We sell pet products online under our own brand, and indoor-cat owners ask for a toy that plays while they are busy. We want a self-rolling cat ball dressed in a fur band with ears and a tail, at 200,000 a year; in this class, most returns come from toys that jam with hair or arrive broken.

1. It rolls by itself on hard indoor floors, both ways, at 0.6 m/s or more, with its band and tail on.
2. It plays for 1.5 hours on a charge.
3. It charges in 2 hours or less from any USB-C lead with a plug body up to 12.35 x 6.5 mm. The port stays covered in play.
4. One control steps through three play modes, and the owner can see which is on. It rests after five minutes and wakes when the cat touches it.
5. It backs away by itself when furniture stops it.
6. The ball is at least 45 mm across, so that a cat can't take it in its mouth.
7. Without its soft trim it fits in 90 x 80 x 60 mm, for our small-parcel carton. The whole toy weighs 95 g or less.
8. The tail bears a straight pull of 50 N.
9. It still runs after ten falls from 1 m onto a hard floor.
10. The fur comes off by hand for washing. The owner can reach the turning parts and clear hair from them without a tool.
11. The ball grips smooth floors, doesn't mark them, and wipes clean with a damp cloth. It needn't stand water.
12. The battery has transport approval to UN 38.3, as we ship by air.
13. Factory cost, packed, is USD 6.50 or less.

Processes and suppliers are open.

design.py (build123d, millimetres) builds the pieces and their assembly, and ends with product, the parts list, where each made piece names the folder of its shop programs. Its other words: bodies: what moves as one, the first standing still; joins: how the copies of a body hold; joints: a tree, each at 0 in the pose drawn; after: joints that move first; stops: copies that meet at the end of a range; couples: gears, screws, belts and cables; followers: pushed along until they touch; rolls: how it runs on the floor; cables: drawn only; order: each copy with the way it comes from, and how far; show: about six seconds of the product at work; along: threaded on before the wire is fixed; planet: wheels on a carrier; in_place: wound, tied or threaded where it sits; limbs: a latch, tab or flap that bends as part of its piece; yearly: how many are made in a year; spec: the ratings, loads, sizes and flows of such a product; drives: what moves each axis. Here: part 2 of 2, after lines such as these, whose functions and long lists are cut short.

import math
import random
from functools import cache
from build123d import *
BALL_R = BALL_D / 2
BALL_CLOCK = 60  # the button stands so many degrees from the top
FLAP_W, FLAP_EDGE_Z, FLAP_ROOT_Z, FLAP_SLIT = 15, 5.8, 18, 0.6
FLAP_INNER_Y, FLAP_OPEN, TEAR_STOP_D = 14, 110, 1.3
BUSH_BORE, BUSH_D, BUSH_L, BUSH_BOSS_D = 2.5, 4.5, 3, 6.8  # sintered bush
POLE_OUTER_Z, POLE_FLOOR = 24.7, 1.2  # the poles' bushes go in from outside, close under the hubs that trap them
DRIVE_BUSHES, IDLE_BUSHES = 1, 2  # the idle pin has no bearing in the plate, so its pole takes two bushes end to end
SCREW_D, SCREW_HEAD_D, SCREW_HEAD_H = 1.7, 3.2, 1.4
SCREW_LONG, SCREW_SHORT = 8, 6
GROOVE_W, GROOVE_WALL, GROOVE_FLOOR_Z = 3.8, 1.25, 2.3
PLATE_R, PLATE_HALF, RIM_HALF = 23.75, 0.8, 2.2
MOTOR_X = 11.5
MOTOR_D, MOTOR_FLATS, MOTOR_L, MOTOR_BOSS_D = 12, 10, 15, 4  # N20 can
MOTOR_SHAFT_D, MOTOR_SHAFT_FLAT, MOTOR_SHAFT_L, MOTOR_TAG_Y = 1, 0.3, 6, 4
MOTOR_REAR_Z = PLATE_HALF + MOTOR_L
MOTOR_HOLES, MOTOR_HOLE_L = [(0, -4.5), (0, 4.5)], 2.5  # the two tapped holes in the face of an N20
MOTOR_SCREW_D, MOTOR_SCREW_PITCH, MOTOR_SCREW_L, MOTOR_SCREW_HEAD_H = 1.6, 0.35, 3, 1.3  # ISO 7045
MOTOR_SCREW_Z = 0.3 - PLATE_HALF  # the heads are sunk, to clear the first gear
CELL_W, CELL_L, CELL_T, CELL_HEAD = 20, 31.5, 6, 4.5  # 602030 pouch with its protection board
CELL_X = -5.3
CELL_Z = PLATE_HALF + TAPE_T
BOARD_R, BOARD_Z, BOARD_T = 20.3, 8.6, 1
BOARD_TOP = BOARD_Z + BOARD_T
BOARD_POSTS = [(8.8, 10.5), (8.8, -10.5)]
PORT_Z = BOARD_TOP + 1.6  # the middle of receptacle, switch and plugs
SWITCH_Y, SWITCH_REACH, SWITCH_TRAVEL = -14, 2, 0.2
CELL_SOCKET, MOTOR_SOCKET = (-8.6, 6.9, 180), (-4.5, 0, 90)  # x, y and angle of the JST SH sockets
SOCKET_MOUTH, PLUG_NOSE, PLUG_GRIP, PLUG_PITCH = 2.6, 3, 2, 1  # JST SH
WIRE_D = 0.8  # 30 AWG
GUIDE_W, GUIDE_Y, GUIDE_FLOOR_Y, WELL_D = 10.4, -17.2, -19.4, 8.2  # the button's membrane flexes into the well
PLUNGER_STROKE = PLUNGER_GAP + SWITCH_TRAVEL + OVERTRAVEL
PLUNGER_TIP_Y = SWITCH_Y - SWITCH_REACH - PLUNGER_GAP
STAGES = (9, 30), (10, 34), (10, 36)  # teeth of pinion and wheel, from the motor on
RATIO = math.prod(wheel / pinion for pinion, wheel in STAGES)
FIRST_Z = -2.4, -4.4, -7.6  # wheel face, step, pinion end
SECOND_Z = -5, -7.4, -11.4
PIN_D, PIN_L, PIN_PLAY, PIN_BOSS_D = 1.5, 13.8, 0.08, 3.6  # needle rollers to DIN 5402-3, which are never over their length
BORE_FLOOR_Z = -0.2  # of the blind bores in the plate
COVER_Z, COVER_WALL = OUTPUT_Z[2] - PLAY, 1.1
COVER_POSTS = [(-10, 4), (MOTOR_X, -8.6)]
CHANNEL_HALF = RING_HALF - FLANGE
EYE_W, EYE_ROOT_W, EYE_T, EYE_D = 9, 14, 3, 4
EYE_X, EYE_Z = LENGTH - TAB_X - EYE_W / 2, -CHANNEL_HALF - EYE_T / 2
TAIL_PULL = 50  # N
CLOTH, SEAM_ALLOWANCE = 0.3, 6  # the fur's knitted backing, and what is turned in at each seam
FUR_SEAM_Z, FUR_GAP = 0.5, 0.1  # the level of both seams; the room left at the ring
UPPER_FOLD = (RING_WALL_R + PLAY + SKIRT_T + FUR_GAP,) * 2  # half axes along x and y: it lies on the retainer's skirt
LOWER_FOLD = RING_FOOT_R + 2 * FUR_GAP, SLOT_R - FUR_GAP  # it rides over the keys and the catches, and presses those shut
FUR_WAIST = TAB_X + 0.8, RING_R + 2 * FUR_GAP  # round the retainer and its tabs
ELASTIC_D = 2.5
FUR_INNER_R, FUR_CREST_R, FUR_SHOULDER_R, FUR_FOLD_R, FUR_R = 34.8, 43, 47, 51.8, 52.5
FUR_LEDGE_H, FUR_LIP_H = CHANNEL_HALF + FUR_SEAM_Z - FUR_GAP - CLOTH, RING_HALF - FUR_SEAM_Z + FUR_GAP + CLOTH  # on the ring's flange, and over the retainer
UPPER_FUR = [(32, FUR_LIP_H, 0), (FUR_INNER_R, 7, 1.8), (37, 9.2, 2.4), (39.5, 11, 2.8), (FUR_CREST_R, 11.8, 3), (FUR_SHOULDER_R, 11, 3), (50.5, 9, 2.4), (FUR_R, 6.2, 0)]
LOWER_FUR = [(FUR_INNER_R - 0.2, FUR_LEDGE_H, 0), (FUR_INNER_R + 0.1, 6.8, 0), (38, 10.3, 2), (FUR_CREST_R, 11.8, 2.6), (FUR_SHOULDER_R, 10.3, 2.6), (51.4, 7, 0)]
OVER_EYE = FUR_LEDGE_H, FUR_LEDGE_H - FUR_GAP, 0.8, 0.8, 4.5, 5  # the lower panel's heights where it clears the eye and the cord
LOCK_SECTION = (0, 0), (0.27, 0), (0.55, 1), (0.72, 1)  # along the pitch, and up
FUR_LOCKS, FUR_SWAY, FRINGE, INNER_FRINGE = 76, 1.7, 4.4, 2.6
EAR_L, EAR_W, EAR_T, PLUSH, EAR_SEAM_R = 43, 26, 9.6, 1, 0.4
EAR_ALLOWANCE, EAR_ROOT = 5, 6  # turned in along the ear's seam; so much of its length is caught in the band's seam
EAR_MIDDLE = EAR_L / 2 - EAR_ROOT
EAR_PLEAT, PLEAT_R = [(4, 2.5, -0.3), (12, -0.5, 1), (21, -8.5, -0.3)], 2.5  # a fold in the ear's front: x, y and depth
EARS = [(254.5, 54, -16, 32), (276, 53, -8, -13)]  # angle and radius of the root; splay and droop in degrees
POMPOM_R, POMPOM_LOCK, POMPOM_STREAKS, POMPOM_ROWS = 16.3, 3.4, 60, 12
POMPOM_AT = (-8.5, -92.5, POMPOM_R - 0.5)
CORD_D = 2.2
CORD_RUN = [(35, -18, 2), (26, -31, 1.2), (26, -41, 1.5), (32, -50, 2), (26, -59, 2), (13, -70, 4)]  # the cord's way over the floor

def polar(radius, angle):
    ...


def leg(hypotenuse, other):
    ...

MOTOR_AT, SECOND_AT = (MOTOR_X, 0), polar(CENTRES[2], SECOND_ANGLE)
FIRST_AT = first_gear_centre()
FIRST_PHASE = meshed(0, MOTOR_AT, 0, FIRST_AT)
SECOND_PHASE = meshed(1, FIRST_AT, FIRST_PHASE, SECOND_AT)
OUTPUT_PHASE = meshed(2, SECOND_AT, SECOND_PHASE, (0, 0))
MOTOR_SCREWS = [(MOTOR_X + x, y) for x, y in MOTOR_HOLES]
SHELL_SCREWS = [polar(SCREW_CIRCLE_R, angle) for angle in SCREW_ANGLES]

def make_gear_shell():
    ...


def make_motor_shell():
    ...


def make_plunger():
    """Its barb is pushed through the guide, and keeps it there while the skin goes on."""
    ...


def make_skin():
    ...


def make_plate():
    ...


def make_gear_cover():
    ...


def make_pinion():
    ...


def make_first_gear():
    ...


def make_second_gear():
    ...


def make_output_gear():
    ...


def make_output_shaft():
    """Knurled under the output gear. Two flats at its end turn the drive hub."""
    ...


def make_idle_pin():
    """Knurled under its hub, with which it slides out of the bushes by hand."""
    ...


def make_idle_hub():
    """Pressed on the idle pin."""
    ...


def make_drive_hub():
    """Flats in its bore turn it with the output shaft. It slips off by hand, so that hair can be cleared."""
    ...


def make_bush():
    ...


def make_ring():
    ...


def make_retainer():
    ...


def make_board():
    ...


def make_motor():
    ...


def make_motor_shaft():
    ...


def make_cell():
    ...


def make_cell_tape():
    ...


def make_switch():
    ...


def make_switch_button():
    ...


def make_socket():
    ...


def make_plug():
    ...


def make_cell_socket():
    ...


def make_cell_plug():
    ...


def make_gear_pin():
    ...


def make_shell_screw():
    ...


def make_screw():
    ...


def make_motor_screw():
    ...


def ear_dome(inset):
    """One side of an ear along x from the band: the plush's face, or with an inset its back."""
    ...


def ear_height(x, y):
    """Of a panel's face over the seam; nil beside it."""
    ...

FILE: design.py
def ear_pleat(inset):
    """The fold's furrow, in the plush's face or with an inset in its back."""
    with BuildPart() as pleat:
        with BuildLine() as spine:
            ThreePointArc(*[(x, y, ear_height(x, y) + PLEAT_R - depth) for x, y, depth in EAR_PLEAT])
        with BuildSketch(Plane(spine.line @ 0, z_dir=spine.line % 0)):
            Circle(PLEAT_R + inset)
        sweep()
    return pleat.part


def ear_room(pleated, depth=0):
    """The inside of a panel, and the opening that its seam allowance leaves."""
    with BuildPart() as room:
        add(ear_dome(PLUSH))
        if pleated:
            add(ear_pleat(PLUSH), mode=Mode.SUBTRACT)
        with BuildSketch(Plane.XY.offset(PLUSH)):
            with Locations((EAR_MIDDLE, 0)):
                Ellipse(EAR_L / 2 - EAR_ALLOWANCE, EAR_W / 2 - EAR_ALLOWANCE)
        extrude(amount=-PLUSH - depth)
    return room.part


def ear_side(pleated):
    with BuildPart() as panel:
        add(ear_dome(0))
        add(ear_room(pleated), mode=Mode.SUBTRACT)
        if pleated:
            add(ear_pleat(0), mode=Mode.SUBTRACT)
    return panel.part


def make_ear_panel():
    return ear_side(False)


def make_ear_front():
    return ear_side(True)


def ear_place(angle, radius, splay, droop):
    return Location((*polar(radius, angle), 0), angle + splay) * Rotation(0, droop, 0)


@cache
def ear_frames():
    return [Plane(ear_place(*ear)) for ear in EARS]


def in_ear(point):
    return any(math.hypot((p.X - EAR_MIDDLE) / EAR_L, p.Y / EAR_W, p.Z / EAR_T) < 0.58 for p in (frame.to_local_coords(point) for frame in ear_frames()))


def wave(angle):
    return math.sin(math.radians(angle))


def facets(rows):
    """The long triangles between closed rows of points."""
    return [trio for row, following in zip(rows, rows[1:]) for i in range(len(row))
            for trio in ((row[i - 1], row[i], following[i - 1]), (following[i], following[i - 1], row[i]))]


def patches(polygons):
    return [Face(Wire.make_polygon(corners)) for corners in polygons]


def fur_reach(angle):
    """The band's outer radius at the seam, and how far an ear that is sewn in there draws it flat."""
    reach, flat = FUR_R + 0.7 * wave(11 * angle) + 0.5 * wave(17 * angle + 40) + 2.2 * wave(2 * angle + 10) - 1.5 * wave(angle), 0
    for at, radius, splay, _ in EARS:
        off = (angle - at + 180) % 360 - 180
        share = min(max((18 - abs(off)) / 10, 0), 1) * (1 - flat)
        if share:
            reach += share * (radius * wave(90 + splay) / wave(90 + off - splay) - reach)
            flat += share
    return reach, flat


def seam_point(radius, angle, side):
    """A point on the back of the outer seam's allowance, which rides over the ears' roots."""
    at, lift = Vector(polar(radius, angle)), 0
    for frame in ear_frames():
        off, up = at - frame.origin, frame.z_dir
        if off.length < EAR_W:
            along, across = (off + Vector(0, 0, side * EAR_T / 2)).dot(frame.x_dir), abs(off.dot(frame.y_dir))
            over_root = max(ear_height(max(along, -EAR_ROOT / 2), 0) - side * off.dot(up), 0) / up.Z
            lift = max(lift, min(over_root, EAR_T / 2) * min(1.5 - across / (EAR_W / 3), 1))
    return at + Vector(0, 0, side * (CLOTH + lift))


def fur_back(side):
    """Rings of points on the back of a fur panel, from the ring out and into the seam. The locks of its pile are drawn as pleats"""
    section, dice, seam = UPPER_FUR if side > 0 else LOWER_FUR, random.Random(side + 2), random.Random(0)
    rows, fold, stitches, edge = [[] for _ in section], [], [], []
    for lock in range(FUR_LOCKS):
        hair = seam.uniform(0.4, 1) ** 1.5
        for k, (radius, height, pile) in enumerate([*section, (FUR_FOLD_R, 0, 0)]):
            across = min(max((radius - FUR_INNER_R - 0.5) / (FUR_SHOULDER_R - FUR_INNER_R), 0), 0.9)
            out, tall = max(radius - FUR_CREST_R, 0) / (FUR_R - FUR_CREST_R), dice.uniform(0.2, 1) ** 1.5
            for along, crest in LOCK_SECTION:
                start = 360 * (lock + along) / FUR_LOCKS
                angle = start + FUR_SWAY * across * (wave(7 * start - 150 * across) + 0.3 * wave(13 * start + 200 * across))
                reach, by_ear = fur_reach(angle)
                r = radius + (reach - FUR_R) * out + crest * FRINGE * hair * out**3 * (1 - by_ear * (0.8 if height else 1))
                if not height:
                    fold.append(seam_point(r, angle, side))
                    stitches.append(seam_point(reach - SEAM_ALLOWANCE - 0.5, angle, side))
                    edge.append(Vector(*polar(reach - SEAM_ALLOWANCE - 2, angle), side * CLOTH))
                    continue
                if radius < FUR_INNER_R - 1:
                    r -= crest * INNER_FRINGE * tall**0.5
                h = height + pile * (crest * tall + 0.3 * across * wave(13 * angle + 200 * across + 90 * side))
                x, y = polar(r, angle)
                if side < 0 and x > 0:
                    h = min(h, OVER_EYE[k] + 1.3 * max(abs(y) - EYE_ROOT_W / 2 - 0.5, 0))
                rows[k].append(Vector(x, y, side * h))
    return [*rows, fold, stitches, edge]


def fur_fold(side, inset):
    """The tube's inner wall as level ovals, from the edge of its seam allowance round the channel: the cloth's face, or with an inset its back."""
    fold, ledge = UPPER_FOLD if side > 0 else LOWER_FOLD, CHANNEL_HALF - side * FUR_SEAM_Z - FUR_GAP - inset
    ovals = [(fold, SEAM_ALLOWANCE, inset), (fold, inset, inset), (fold, inset, ledge)]
    if side > 0:
        ovals += [(FUR_WAIST, inset, ledge), (FUR_WAIST, inset, FUR_LIP_H - CLOTH + inset)]
    return [oval(a + more, b + more, side * h) for (a, b), more, h in ovals]


def oval(a, b, z):
    return Wire([Edge.make_ellipse(a, b, Plane.XY.offset(z))])


def between_wires(first, second):
    """The flat land between two outlines at one level, or the wall between two levels."""
    inner, outer = sorted((first, second), key=lambda wire: wire.bounding_box().size.Y)
    level = abs(first.center().Z - second.center().Z) < 0.01
    return Face(outer, [inner]) if level else Face.make_surface_from_curves(first, second)


def fur_surface(ovals, rows):
    wires = [*ovals, Wire.make_polygon(rows[0])]
    return [between_wires(*pair) for pair in zip(wires, wires[1:])] + patches(facets(rows))


def fur_panel(side):
    """The cloth's face lies one thickness out from its back, and level with it along the ring and in the seam."""
    back, naps = fur_back(side), {}
    first, *pleats, fold, stitches, edge = back
    for a, b, c in facets([first, *pleats, fold]):
        for corner, u, v in ((a, c - a, b - a), (b, a - b, c - b), (c, b - c, a - c)):
            naps[id(corner)] = naps.get(id(corner), Vector()) + u.cross(v).normalized() * u.get_angle(v) * side
    level = lambda v: Vector(v.X, v.Y).normalized() * CLOTH
    down, to_seam = Vector(0, 0, -CLOTH), Vector(0, 0, -side * CLOTH)
    face = [[p + down + level(naps[id(p)]) - level(p) * (1 + side) for p in first],
            *[[p + naps[id(p)].normalized() * CLOTH for p in row] for row in pleats],
            [p + to_seam + level(naps[id(p)]) for p in fold], [p + to_seam for p in stitches], [p + to_seam for p in edge]]
    back_fold, face_fold = fur_fold(side, CLOTH), fur_fold(side, 0)
    cut_edges = [between_wires(back_fold[0], face_fold[0]), *patches((edge[i - 1], edge[i], face[-1][i], face[-1][i - 1]) for i in range(len(edge)))]
    return Solid(Shell(fur_surface(back_fold, back) + fur_surface(face_fold, face) + cut_edges))


def make_upper_fur():
    return fur_panel(1)


def make_lower_fur():
    """It is tucked up where it rides over the tail's eye."""
    return fur_panel(-1)


def make_elastic():
    """Threaded through the tube, it draws the inner fold into the ring's channel. It is drawn stretched, as fitted."""
    with BuildPart() as elastic:
        with BuildLine() as loop:
            add(oval(*[half + CLOTH + ELASTIC_D / 2 for half in LOWER_FOLD], ELASTIC_D / 2 - FUR_LEDGE_H))
        with BuildSketch(Plane(loop.line @ 0, z_dir=loop.line % 0)):
            Circle(ELASTIC_D / 2)
        sweep()
    return elastic.part


def make_pompom():
    """A fur ball. The locks of its pile are drawn as pleats that spread from a crown"""
    dice, centre, crown = random.Random(2), Vector(POMPOM_AT), Plane((0, 0, 0), z_dir=(0, -0.35, 1))

    def hair(i, j):
        v, u = 180 * j / POMPOM_ROWS, 360 * i / POMPOM_STREAKS
        lock = i % 2 * dice.uniform(0.1, 1) ** 1.3 * wave(v) ** 2
        u, v = u + 6 * wave(3 * u + 2 * v), v + wave(v) * (9 * lock + dice.uniform(-2, 2))
        body = crown.from_local_coords((*polar(wave(v), u), wave(v + 90)))
        point = body * (POMPOM_R + POMPOM_LOCK * lock + 0.5 * wave(v) ** 2 * wave(5 * u + v))
        if in_ear(point + centre - Vector(0, 0, BALL_R + FUR_SEAM_Z)):
            point = body * POMPOM_R
        return point * (centre.Z / max(-point.Z, centre.Z))

    rows = [[hair(i, j) for i in range(POMPOM_STREAKS)] for j in range(POMPOM_ROWS + 1)]
    return Solid(Shell(patches(trio for trio in facets(rows) if (trio[0] - trio[1]).length > 0.001)))


RING = Location((0, 0, BALL_R))
SEAM = RING * Location((0, 0, FUR_SEAM_Z))
AXLE = RING * Rotation(-90, 0, 0)
BALL = AXLE * Rotation(0, 0, BALL_CLOCK)
AT_CELL_SOCKET, AT_MOTOR_SOCKET = [BALL * Location((x, y, BOARD_TOP), angle) for x, y, angle in (CELL_SOCKET, MOTOR_SOCKET)]
BUSH_Z = FIRST_Z[1], -POLE_OUTER_Z, *[POLE_OUTER_Z - k * BUSH_L for k in range(IDLE_BUSHES, 0, -1)]
OVER = Rotation(180, 0, 0)

if __name__ == "__main__":
    short_screw, shell_screw, motor_screw, gear_pin = make_screw(), make_shell_screw(), make_motor_screw(), make_gear_pin()
    bush, ear_panel, ear_front = make_bush(), make_ear_panel(), make_ear_front()
    assembly = Compound(children=[
        RING * make_ring(),  # Ring-1
        RING * make_retainer(),  # Retainer-1
        AXLE * OVER * make_drive_hub(),  # Drive hub-1
        AXLE * make_idle_hub(),  # Idle hub-1
        AXLE * make_output_shaft(),  # Output shaft-1
        BALL * Rotation(0, 0, OUTPUT_PHASE) * make_output_gear(),  # Output gear-1
        BALL * make_skin(),  # Skin-1
        BALL * make_gear_shell(),  # Gear shell-1
        BALL * make_motor_shell(),  # Motor shell-1
        AXLE * make_idle_pin(),  # Idle pin-1
        *[BALL * Location((0, 0, z)) * bush for z in BUSH_Z],  # Bush
        BALL * make_plate(),  # Plate-1
        BALL * make_gear_cover(),  # Gear cover-1
        *[BALL * Location((*at, BORE_FLOOR_Z - PIN_L)) * gear_pin for at in (FIRST_AT, SECOND_AT)],  # Gear pin
        BALL * Location(FIRST_AT, FIRST_PHASE) * make_first_gear(),  # First gear-1
        BALL * Location(SECOND_AT, SECOND_PHASE) * make_second_gear(),  # Second gear-1
        BALL * Location(MOTOR_AT) * make_pinion(),  # Pinion-1
        BALL * Location((*MOTOR_AT, PLATE_HALF)) * make_motor(),  # Motor-1
        BALL * Location((*MOTOR_AT, PLATE_HALF)) * make_motor_shaft(),  # Motor shaft-1
        *[BALL * Location((*at, MOTOR_SCREW_Z)) * OVER * motor_screw for at in MOTOR_SCREWS],  # Motor screw
        BALL * Location((CELL_X, -CELL_HEAD / 2, PLATE_HALF)) * make_cell_tape(),  # Cell tape-1
        BALL * Location((CELL_X, 0, CELL_Z)) * make_cell(),  # Cell-1
        BALL * Location((0, 0, BOARD_Z)) * make_board(),  # Board-1
        BALL * Location((0, SWITCH_Y, BOARD_TOP)) * make_switch(),  # Switch-1
        BALL * Location((0, SWITCH_Y, BOARD_TOP)) * make_switch_button(),  # Switch button-1
        AT_MOTOR_SOCKET * make_socket(),  # Socket-1
        AT_MOTOR_SOCKET * make_plug(),  # Plug-1
        AT_CELL_SOCKET * make_cell_socket(),  # Cell socket-1
        AT_CELL_SOCKET * make_cell_plug(),  # Cell plug-1
        BALL * Location((0, PLUNGER_TIP_Y, PORT_Z), (90, 0, 0)) * make_plunger(),  # Plunger-1
        *[BALL * Location((*at, COVER_Z - COVER_WALL)) * OVER * short_screw for at in COVER_POSTS],  # Screw
        *[BALL * Location((*at, BOARD_TOP)) * short_screw for at in BOARD_POSTS],  # Screw
        *[BALL * Location((*at, GROOVE_FLOOR_Z)) * shell_screw for at in SHELL_SCREWS],  # Shell screw
        SEAM * make_upper_fur(),  # Upper fur-1
        SEAM * make_lower_fur(),  # Lower fur-1
        SEAM * make_elastic(),  # Elastic-1
        *[SEAM * ear_place(*ear) * side * ear_panel for ear, side in zip(EARS, (Location(), OVER))],  # Ear panel
        *[SEAM * ear_place(*ear) * side * ear_front for ear, side in zip(EARS, (OVER, Location()))],  # Ear front
        Location(POMPOM_AT) * make_pompom(),  # Pom-pom-1
    ])


def on_ball(x, y, z):
    return [round(v, 3) for v in (BALL * Location((x, y, z))).position]


def ball_way(x, y, z):
    return [round(v, 5) for v in (BALL * Location(Vector(x, y, z).normalized())).position - BALL.position]


def lead(colour, *points):
    return {"d": WIRE_D, "finish": f"{colour} plastic", "through": [["ball", on_ball(*at), ball_way(*way)] for at, way in points]}


def cell_lead(colour, side):
    x, low = CELL_SOCKET[0] + side * PLUG_PITCH, CELL_Z + CELL_T / 2
    bend = (PORT_Z - low) / 2
    return lead(colour, ((x, CELL_L / 2, low), (0, 1, 0)), ((x, CELL_L / 2 + bend, low + bend), (0, 0, 1)), ((x, CELL_L / 2, PORT_Z), (0, -1, 0)),
                ((x, CELL_SOCKET[1] + SOCKET_MOUTH + PLUG_GRIP, PORT_Z), (0, -1, 0)))


def motor_lead(colour, side):
    tag_z, plug_x = MOTOR_REAR_Z + 1, MOTOR_SOCKET[0] + SOCKET_MOUTH + PLUG_GRIP
    return lead(colour, ((MOTOR_X - 0.15, side * MOTOR_TAG_Y, tag_z), (-1, 0, 0)), ((MOTOR_X - MOTOR_FLATS / 2 + 1, side * MOTOR_TAG_Y, tag_z), (-1, 0, 0)),
                ((plug_x, side * PLUG_PITCH / 2, PORT_Z), (-1, 0, 0)))


def tail_cord():
    """Elastic cord: tied round the bar of the ring's eye, it runs under the band to the pom-pom. Its knots are not drawn"""
    x, z, bend, rise = EYE_X + (EYE_W + EYE_D) / 4, BALL_R + EYE_Z, (EYE_W - EYE_D) / 4 + CORD_D / 2 + 0.5, (EYE_T + CORD_D) / 2 + 0.1
    entry = (Vector(CORD_RUN[-1]) - Vector(POMPOM_AT)).normalized()
    loop = [((x, 0, z - 6), (-0.5, 0, 1)), ((x - bend, 0, z), (0, 0, 1)), ((x, 0, z + rise), (1, 0, 0)), ((x + bend, 0, z), (0, 0, -1)), ((x, 0, z - 7), (-0.3, -0.1, -1))]
    points = [Vector(p) for p in (loop[-1][0], *CORD_RUN)] + [Vector(POMPOM_AT) + entry * POMPOM_R]
    run = [(here, after - before) for before, here, after in zip(points, points[1:], points[2:])] + [(points[-1], -entry)]
    return {"d": CORD_D, "finish": "black fabric", "through": [["ring", list(Vector(at)), list(Vector(way).normalized())] for at, way in loop + run]}


def made(folder, material, finish):
    return {"folder": folder, "material": material, "finish": finish}


def bought(name, material, finish, grams):
    return {"bought": name, "material": material, "finish": finish, "grams": grams}


def put(copies, way, travel):
    return {"put": copies, "from": way, "travel": travel}


def copies(name, *numbers):
    return [f"{name}-{n}" for n in numbers]


MOTOR = "small brushed DC motor N20 with a flat on its shaft, 3.7 V, 15000 rpm, 1 mN m and 0.8 A stalled"
CELL = "lithium polymer pouch cell 602030, 3.7 V, 300 mAh, 5C, with protection board, 10k NTC thermistor and three leads"
SWITCH = "tactile switch SKRTLBE010, side push, surface mount, 1.6 N"
SMOKE, TAN, CREAM = "#4b4344 tinted plastic", "#b8925e fabric", "#efe4d0 fabric"
AXIS, GEAR_SIDE, MOTOR_SIDE, UP = [0, 1, 0], [0, -1, 0], [0, 1, 0], [0, 0, 1]
MOTOR_RPM, MOTOR_STALL, MOTOR_RATED, GEAR_EFFICIENCY = 15000, 0.001, 0.00022, 0.7

product = {
    "name": "Rolling cat ball with fur band",
    "yearly": 200000,
    "pieces": {
        "Ring": made("ring", "PC", "clear"),
        "Retainer": made("retainer", "PC", "clear"),
        "Drive hub": made("drive_hub", "PA6", "#efeee8 tinted plastic"),
        "Idle hub": made("idle_hub", "PA6", "#efeee8 tinted plastic"),
        "Output shaft": made("output_shaft", "stainless steel 304", "stainless steel"),
        "Idle pin": made("idle_pin", "stainless steel 304", "stainless steel"),
        "Skin": made("skin", "silicone", "#757a7b rubber"),
        "Gear shell": made("gear_shell", "PC", SMOKE),
        "Motor shell": made("motor_shell", "PC", SMOKE),
        "Plate": made("plate", "ABS", "black plastic"),
        "Gear cover": made("gear_cover", "ABS", "black plastic"),
        "Plunger": made("plunger", "silicone", "#757a7b rubber"),
        "Pinion": made("pinion", "acetal (POM)", "white plastic"),
        "First gear": made("first_gear", "PA6", "#e9e2c8 plastic"),
        "Second gear": made("second_gear", "acetal (POM)", "white plastic"),
        "Output gear": made("output_gear", "PA6", "#e9e2c8 plastic"),
        "Board": made("board", "FR4", "green"),
        "Cell tape": made("cell_tape", "foam", "white foam"),
        "Upper fur": made("upper_fur", "fabric", TAN),
        "Lower fur": made("lower_fur", "fabric", TAN),
        "Ear panel": made("ear_panel", "fabric", CREAM),
        "Ear front": made("ear_front", "fabric", CREAM),
        "Gear pin": bought(f"needle roller {PIN_D} x {PIN_L}, DIN 5402-3, length h13", "bearing steel 100Cr6", "steel", 0.19),
        "Screw": {"bought": f"TAPPING {SCREW_D}x{SCREW_SHORT}"},
        "Shell screw": {"bought": f"TAPPING {SCREW_D}x{SCREW_LONG}"},
        "Motor screw": {"bought": f"ISO7045 M{MOTOR_SCREW_D}x{MOTOR_SCREW_L}"},
        "Bush": bought(f"oil-filled sintered bronze bush {BUSH_BORE} x {BUSH_D} x {BUSH_L}", "sintered bronze", "bronze", 0.21),
        "Motor": {**bought(MOTOR, "steel", "zinc steel", 5.2),
                  "threads": [{"male": False, "d": MOTOR_SCREW_D, "pitch": MOTOR_SCREW_PITCH, "from": [*at, 0], "to": [*at, MOTOR_HOLE_L]} for at in MOTOR_HOLES]},
        "Motor shaft": bought(MOTOR, "steel", "steel", 0.13),
        "Cell": bought(CELL, "foil pouch, lithium polymer", "silver foil", 7.7),
        "Switch": bought(SWITCH, "PA6", "steel", 0.08),
        "Switch button": bought(SWITCH, "PA6", "black plastic", 0.01),
        "Socket": bought("JST SH socket SM02B-SRSS-TB, 2 poles, 1 A", "PA6", "#eee6d0 plastic", 0.06),
        "Plug": bought("JST SH plug SHR-02V-S-B, 2 poles, 1 A", "PA6", "white plastic", 0.03),
        "Cell socket": bought("JST SH socket SM03B-SRSS-TB, 3 poles, 1 A", "PA6", "#eee6d0 plastic", 0.08),
        "Cell plug": bought("JST SH plug SHR-03V-S-B, 3 poles, 1 A", "PA6", "white plastic", 0.04),
        "Elastic": bought("covered elastic loop, 2.5 mm cord, 50 mm across unstretched", "rubber", "black rubber", 0.9),
        "Pom-pom": bought("faux-fur craft pom-pom, 38 mm", "fabric", "#f0a808 fabric", 3),
    },
    "bodies": {
        "ring": ["Ring-1", "Retainer-1", "Drive hub-1", "Idle hub-1", "Output shaft-1", "Output gear-1", "Idle pin-1"],
        "ball": ["Skin-1", "Gear shell-1", "Motor shell-1", "Plate-1", "Gear cover-1", "Motor-1", "Cell tape-1", "Cell-1", "Board-1", "Switch-1", "Socket-1", "Plug-1", "Cell socket-1", "Cell plug-1",
                 *copies("Bush", 1, 2, 3, 4), *copies("Gear pin", 1, 2), *copies("Motor screw", 1, 2), *copies("Screw", 1, 2, 3, 4), *copies("Shell screw", 1, 2, 3)],
        "second gear": ["Second gear-1"],
        "first gear": ["First gear-1"],
        "rotor": ["Motor shaft-1", "Pinion-1"],
        "plunger": ["Plunger-1"],
        "switch button": ["Switch button-1"],
    },
    "joins": [
        ["Pinion-1", "Motor shaft-1", "press"], ["Output gear-1", "Output shaft-1", "press"], ["Idle hub-1", "Idle pin-1", "press"],
        ["Bush-1", "Plate-1", "press"], ["Bush-2", "Gear shell-1", "press"], ["Bush-3", "Motor shell-1", "press"], ["Bush-4", "Motor shell-1", "press"],
        ["Gear pin-1", "Plate-1", "press"], ["Gear pin-2", "Plate-1", "press"],
        ["Cell tape-1", "Plate-1", "glue"], ["Cell-1", "Cell tape-1", "glue"],  # self-adhesive foam
        *[[part, "Board-1", "solder"] for part in ("Switch-1", "Socket-1", "Cell socket-1")],
        ["Plug-1", "Socket-1", "press"], ["Cell plug-1", "Cell socket-1", "press"],  # pushed in by hand and held by their own friction lock
        ["Retainer-1", "Ring-1", "snap"],
        ["Ear panel-1", "Ear front-1", "sew"], ["Ear panel-2", "Ear front-2", "sew"],
        *[[part, "Upper fur-1", "sew"] for part in ("Ear panel-1", "Ear front-2")],
        *[[part, "Lower fur-1", "sew"] for part in ("Upper fur-1", "Elastic-1", "Ear front-1", "Ear panel-2")],
    ],
    "joints": [
        {"name": "wheel", "type": "hinge", "on": "ring", "moves": "ball", "at": on_ball(0, 0, 0), "axis": AXIS},
        {"name": "second gear", "type": "hinge", "on": "ball", "moves": "second gear", "at": on_ball(*SECOND_AT, SECOND_Z[1]), "axis": AXIS},
        {"name": "first gear", "type": "hinge", "on": "ball", "moves": "first gear", "at": on_ball(*FIRST_AT, FIRST_Z[1]), "axis": AXIS},
        {"name": "rotor", "type": "hinge", "on": "ball", "moves": "rotor", "at": on_ball(*MOTOR_AT, PLATE_HALF), "axis": AXIS},
        {"name": "button", "type": "slide", "on": "ball", "moves": "plunger", "at": on_ball(0, GUIDE_FLOOR_Y, PORT_Z), "axis": ball_way(0, 1, 0), "range": [0, PLUNGER_STROKE]},
        {"name": "switch", "type": "slide", "on": "ball", "moves": "switch button", "at": on_ball(0, SWITCH_Y - 1, PORT_Z), "axis": ball_way(0, 1, 0), "range": [0, SWITCH_TRAVEL]},
    ],
    "limbs": [{"name": "port flap", "of": "Skin-1", "box": [[-(FLAP_W + FLAP_SLIT) / 2, FLAP_INNER_Y, FLAP_EDGE_Z - FLAP_SLIT / 2], [(FLAP_W + FLAP_SLIT) / 2, BALL_R, FLAP_ROOT_Z]],
               "at": on_ball(0, leg(BALL_R, FLAP_ROOT_Z), FLAP_ROOT_Z), "axis": ball_way(1, 0, 0), "range": [0, FLAP_OPEN], "after": {"wheel": 180 - BALL_CLOCK}}],
    "stops": [{"joint": "button", "at": PLUNGER_STROKE, "between": ["Plunger-1", "Motor shell-1"]}, {"joint": "button", "at": 0, "between": ["Plunger-1", "Motor shell-1"]}],
    "followers": [{"joint": "switch", "between": ["Switch button-1", "Plunger-1"], "toward": -1}],
    "couples": [
        {"follows": "second gear", "drive": "wheel", "ratio": STAGES[2][1] / STAGES[2][0], "between": ["Second gear-1", "Output gear-1"], "planet": True},
        {"follows": "first gear", "drive": "second gear", "ratio": -STAGES[1][1] / STAGES[1][0], "between": ["First gear-1", "Second gear-1"]},
        {"follows": "rotor", "drive": "first gear", "ratio": -STAGES[0][1] / STAGES[0][0], "between": ["Pinion-1", "First gear-1"]},
    ],
    "drives": [{"joint": "wheel", "by": ["Motor-1", "Motor shaft-1"], "rated": round(MOTOR_RATED * RATIO * GEAR_EFFICIENCY, 4),
                "peak": round(MOTOR_STALL * RATIO * GEAR_EFFICIENCY, 4), "speed": round(6 * MOTOR_RPM / RATIO)}],
    "rolls": {"along": [1, 0, 0], "wheels": [["wheel", "Skin-1"]], "driven_by": "wheel"},
    # Rails: VBUS, 5 V and 0.25 A from the USB-C port J1, is clamped by D4 and feeds the charger U1, which bears 30 V. VBAT, 3.7 V and 1 A at most from the cell, comes in at BT1 by two leads.
    # The cell's own thermistor reaches U1 by the third lead at BT1; U1 charges only between 0 and 45 C. VDD, 15 mA from VBAT through the filter R10, feeds the controller U2.
    # Motor, 0.2 A running and 0.8 A stalled: H-bridge Q1 to Q4 (4 A, each gate on a pin of its own), socket J3, two leads. Shunt R7 reports a stall to U2. In all modes U2 also rests the motor for 1 s after every 6 s of running, and then reverses it.
    # Button SW1, tap sensor SW2 and lamps are on the board. The button stops the motor: all four transistors then shut off. No wire crosses the joint.
    "cables": [cell_lead("red", 1), cell_lead("black", 0), cell_lead("white", -1), motor_lead("red", -1), motor_lead("blue", 1), tail_cord()],
    "order": [
        {"group": "output", "steps": [{"put": ["Output shaft-1"]}, put(["Output gear-1"], GEAR_SIDE, 25)]},
        {"group": "board", "steps": [{"put": ["Board-1"]}, put(["Switch-1", "Switch button-1"], MOTOR_SIDE, 10), put(["Socket-1", "Cell socket-1"], MOTOR_SIDE, 10)]},
        {"group": "gear half", "steps": [{"put": ["Gear shell-1"]}, put(["Bush-2"], GEAR_SIDE, 10)]},
        {"group": "idle end", "steps": [{"put": ["Idle pin-1"]}, put(["Idle hub-1"], MOTOR_SIDE, 10)]},
        {"group": "motor half", "steps": [
            {"put": ["Motor shell-1"]}, put(["Bush-3"], MOTOR_SIDE, 10), put(["Bush-4"], MOTOR_SIDE, 10),
            put(["Plunger-1"], ball_way(0, -1, 0), 15),
        ]},
        {"group": "ball", "steps": [
            {"put": ["Plate-1"]},
            put(["Bush-1"], GEAR_SIDE, 15),
            put(copies("Gear pin", 1, 2), GEAR_SIDE, 20),
            put(["Motor-1", "Motor shaft-1"], MOTOR_SIDE, 20),
            put(copies("Motor screw", 1, 2), GEAR_SIDE, 20),
            put(["Pinion-1"], GEAR_SIDE, 20),  # an anvil backs the motor's shaft
            put(["First gear-1"], GEAR_SIDE, 20),
            put(["Second gear-1"], GEAR_SIDE, 20),
            put(["@output"], GEAR_SIDE, 20),
            put(["Gear cover-1"], GEAR_SIDE, 35),
            put(copies("Screw", 1, 2), GEAR_SIDE, 30),
            put(["@gear half"], GEAR_SIDE, 35),
            put(["Cell tape-1"], MOTOR_SIDE, 20),
            put(["Cell-1"], MOTOR_SIDE, 20),
            put(["@board"], MOTOR_SIDE, 15),
            put(copies("Screw", 3, 4), MOTOR_SIDE, 20),
            {"put": ["Cell plug-1"], "path": [[3.5 * v for v in ball_way(0, 1, 0)], [0, 15, 0]]},
            {"put": ["Plug-1"], "path": [[3.5 * v for v in ball_way(1, 0, 0)], [0, 15, 0]]},
            put(["@motor half"], MOTOR_SIDE, 25),
            put(copies("Shell screw", 1, 2, 3), MOTOR_SIDE, 35),
            {"put": ["Skin-1"], "in_place": "opened"},  # one of its two openings is stretched over the shells
            put(["Drive hub-1"], GEAR_SIDE, 10),  # both hubs slip on by hand, and the ring's seats then hold them
            put(["@idle end"], MOTOR_SIDE, 20),
        ]},
        {"group": "left ear", "steps": [{"put": ["Ear front-1"]}, put(["Ear panel-1"], list(ear_frames()[0].z_dir), 20)]},
        {"group": "right ear", "steps": [{"put": ["Ear panel-2"]}, put(["Ear front-2"], list(ear_frames()[1].z_dir), 20)]},
        {"group": "band", "steps": [
            {"put": ["Lower fur-1"]}, put(["@left ear"], UP, 20), put(["@right ear"], UP, 20), put(["Upper fur-1"], UP, 20),  # sewn inside out and then turned
            {"put": ["Elastic-1"], "in_place": "threaded"},
        ]},
        {"put": ["Ring-1"]},
        put(["@ball"], UP, 40),
        put(["Retainer-1"], UP, 40),
        {"put": ["@band"], "in_place": "opened"},  # stretched over the retainer like a hair tie
        put(["Pom-pom-1"], [0, -1, 0], 40),  # its cord is tied to the eye before the band goes on
    ],
    "show": [
        {"move": {"button": PLUNGER_STROKE}, "seconds": 0.3}, {"move": {"button": 0}, "seconds": 0.3}, {"light": True, "seconds": 0.4},
        {"move": {"wheel": -540}, "seconds": 1.8}, {"move": {"wheel": -480}, "seconds": 0.3}, {"move": {"wheel": -540}, "seconds": 0.3},
        {"move": {"wheel": 180 - BALL_CLOCK}, "seconds": 1.8}, {"light": False, "seconds": 0.2},
        {"move": {"port flap": FLAP_OPEN}, "seconds": 0.6}, {"move": {"port flap": 0}, "seconds": 0.6}, {"move": {"wheel": 0}, "seconds": 0.6},
    ],
    "spec": {"grams": 82, "volts": 3.7, "run_hours": 1.5,
             "loads": [{"on": "Ring-1", "newtons": TAIL_PULL, "way": [1, 0, 0], "at": [EYE_X + EYE_D / 2, 0, BALL_R + EYE_Z]}]},
}
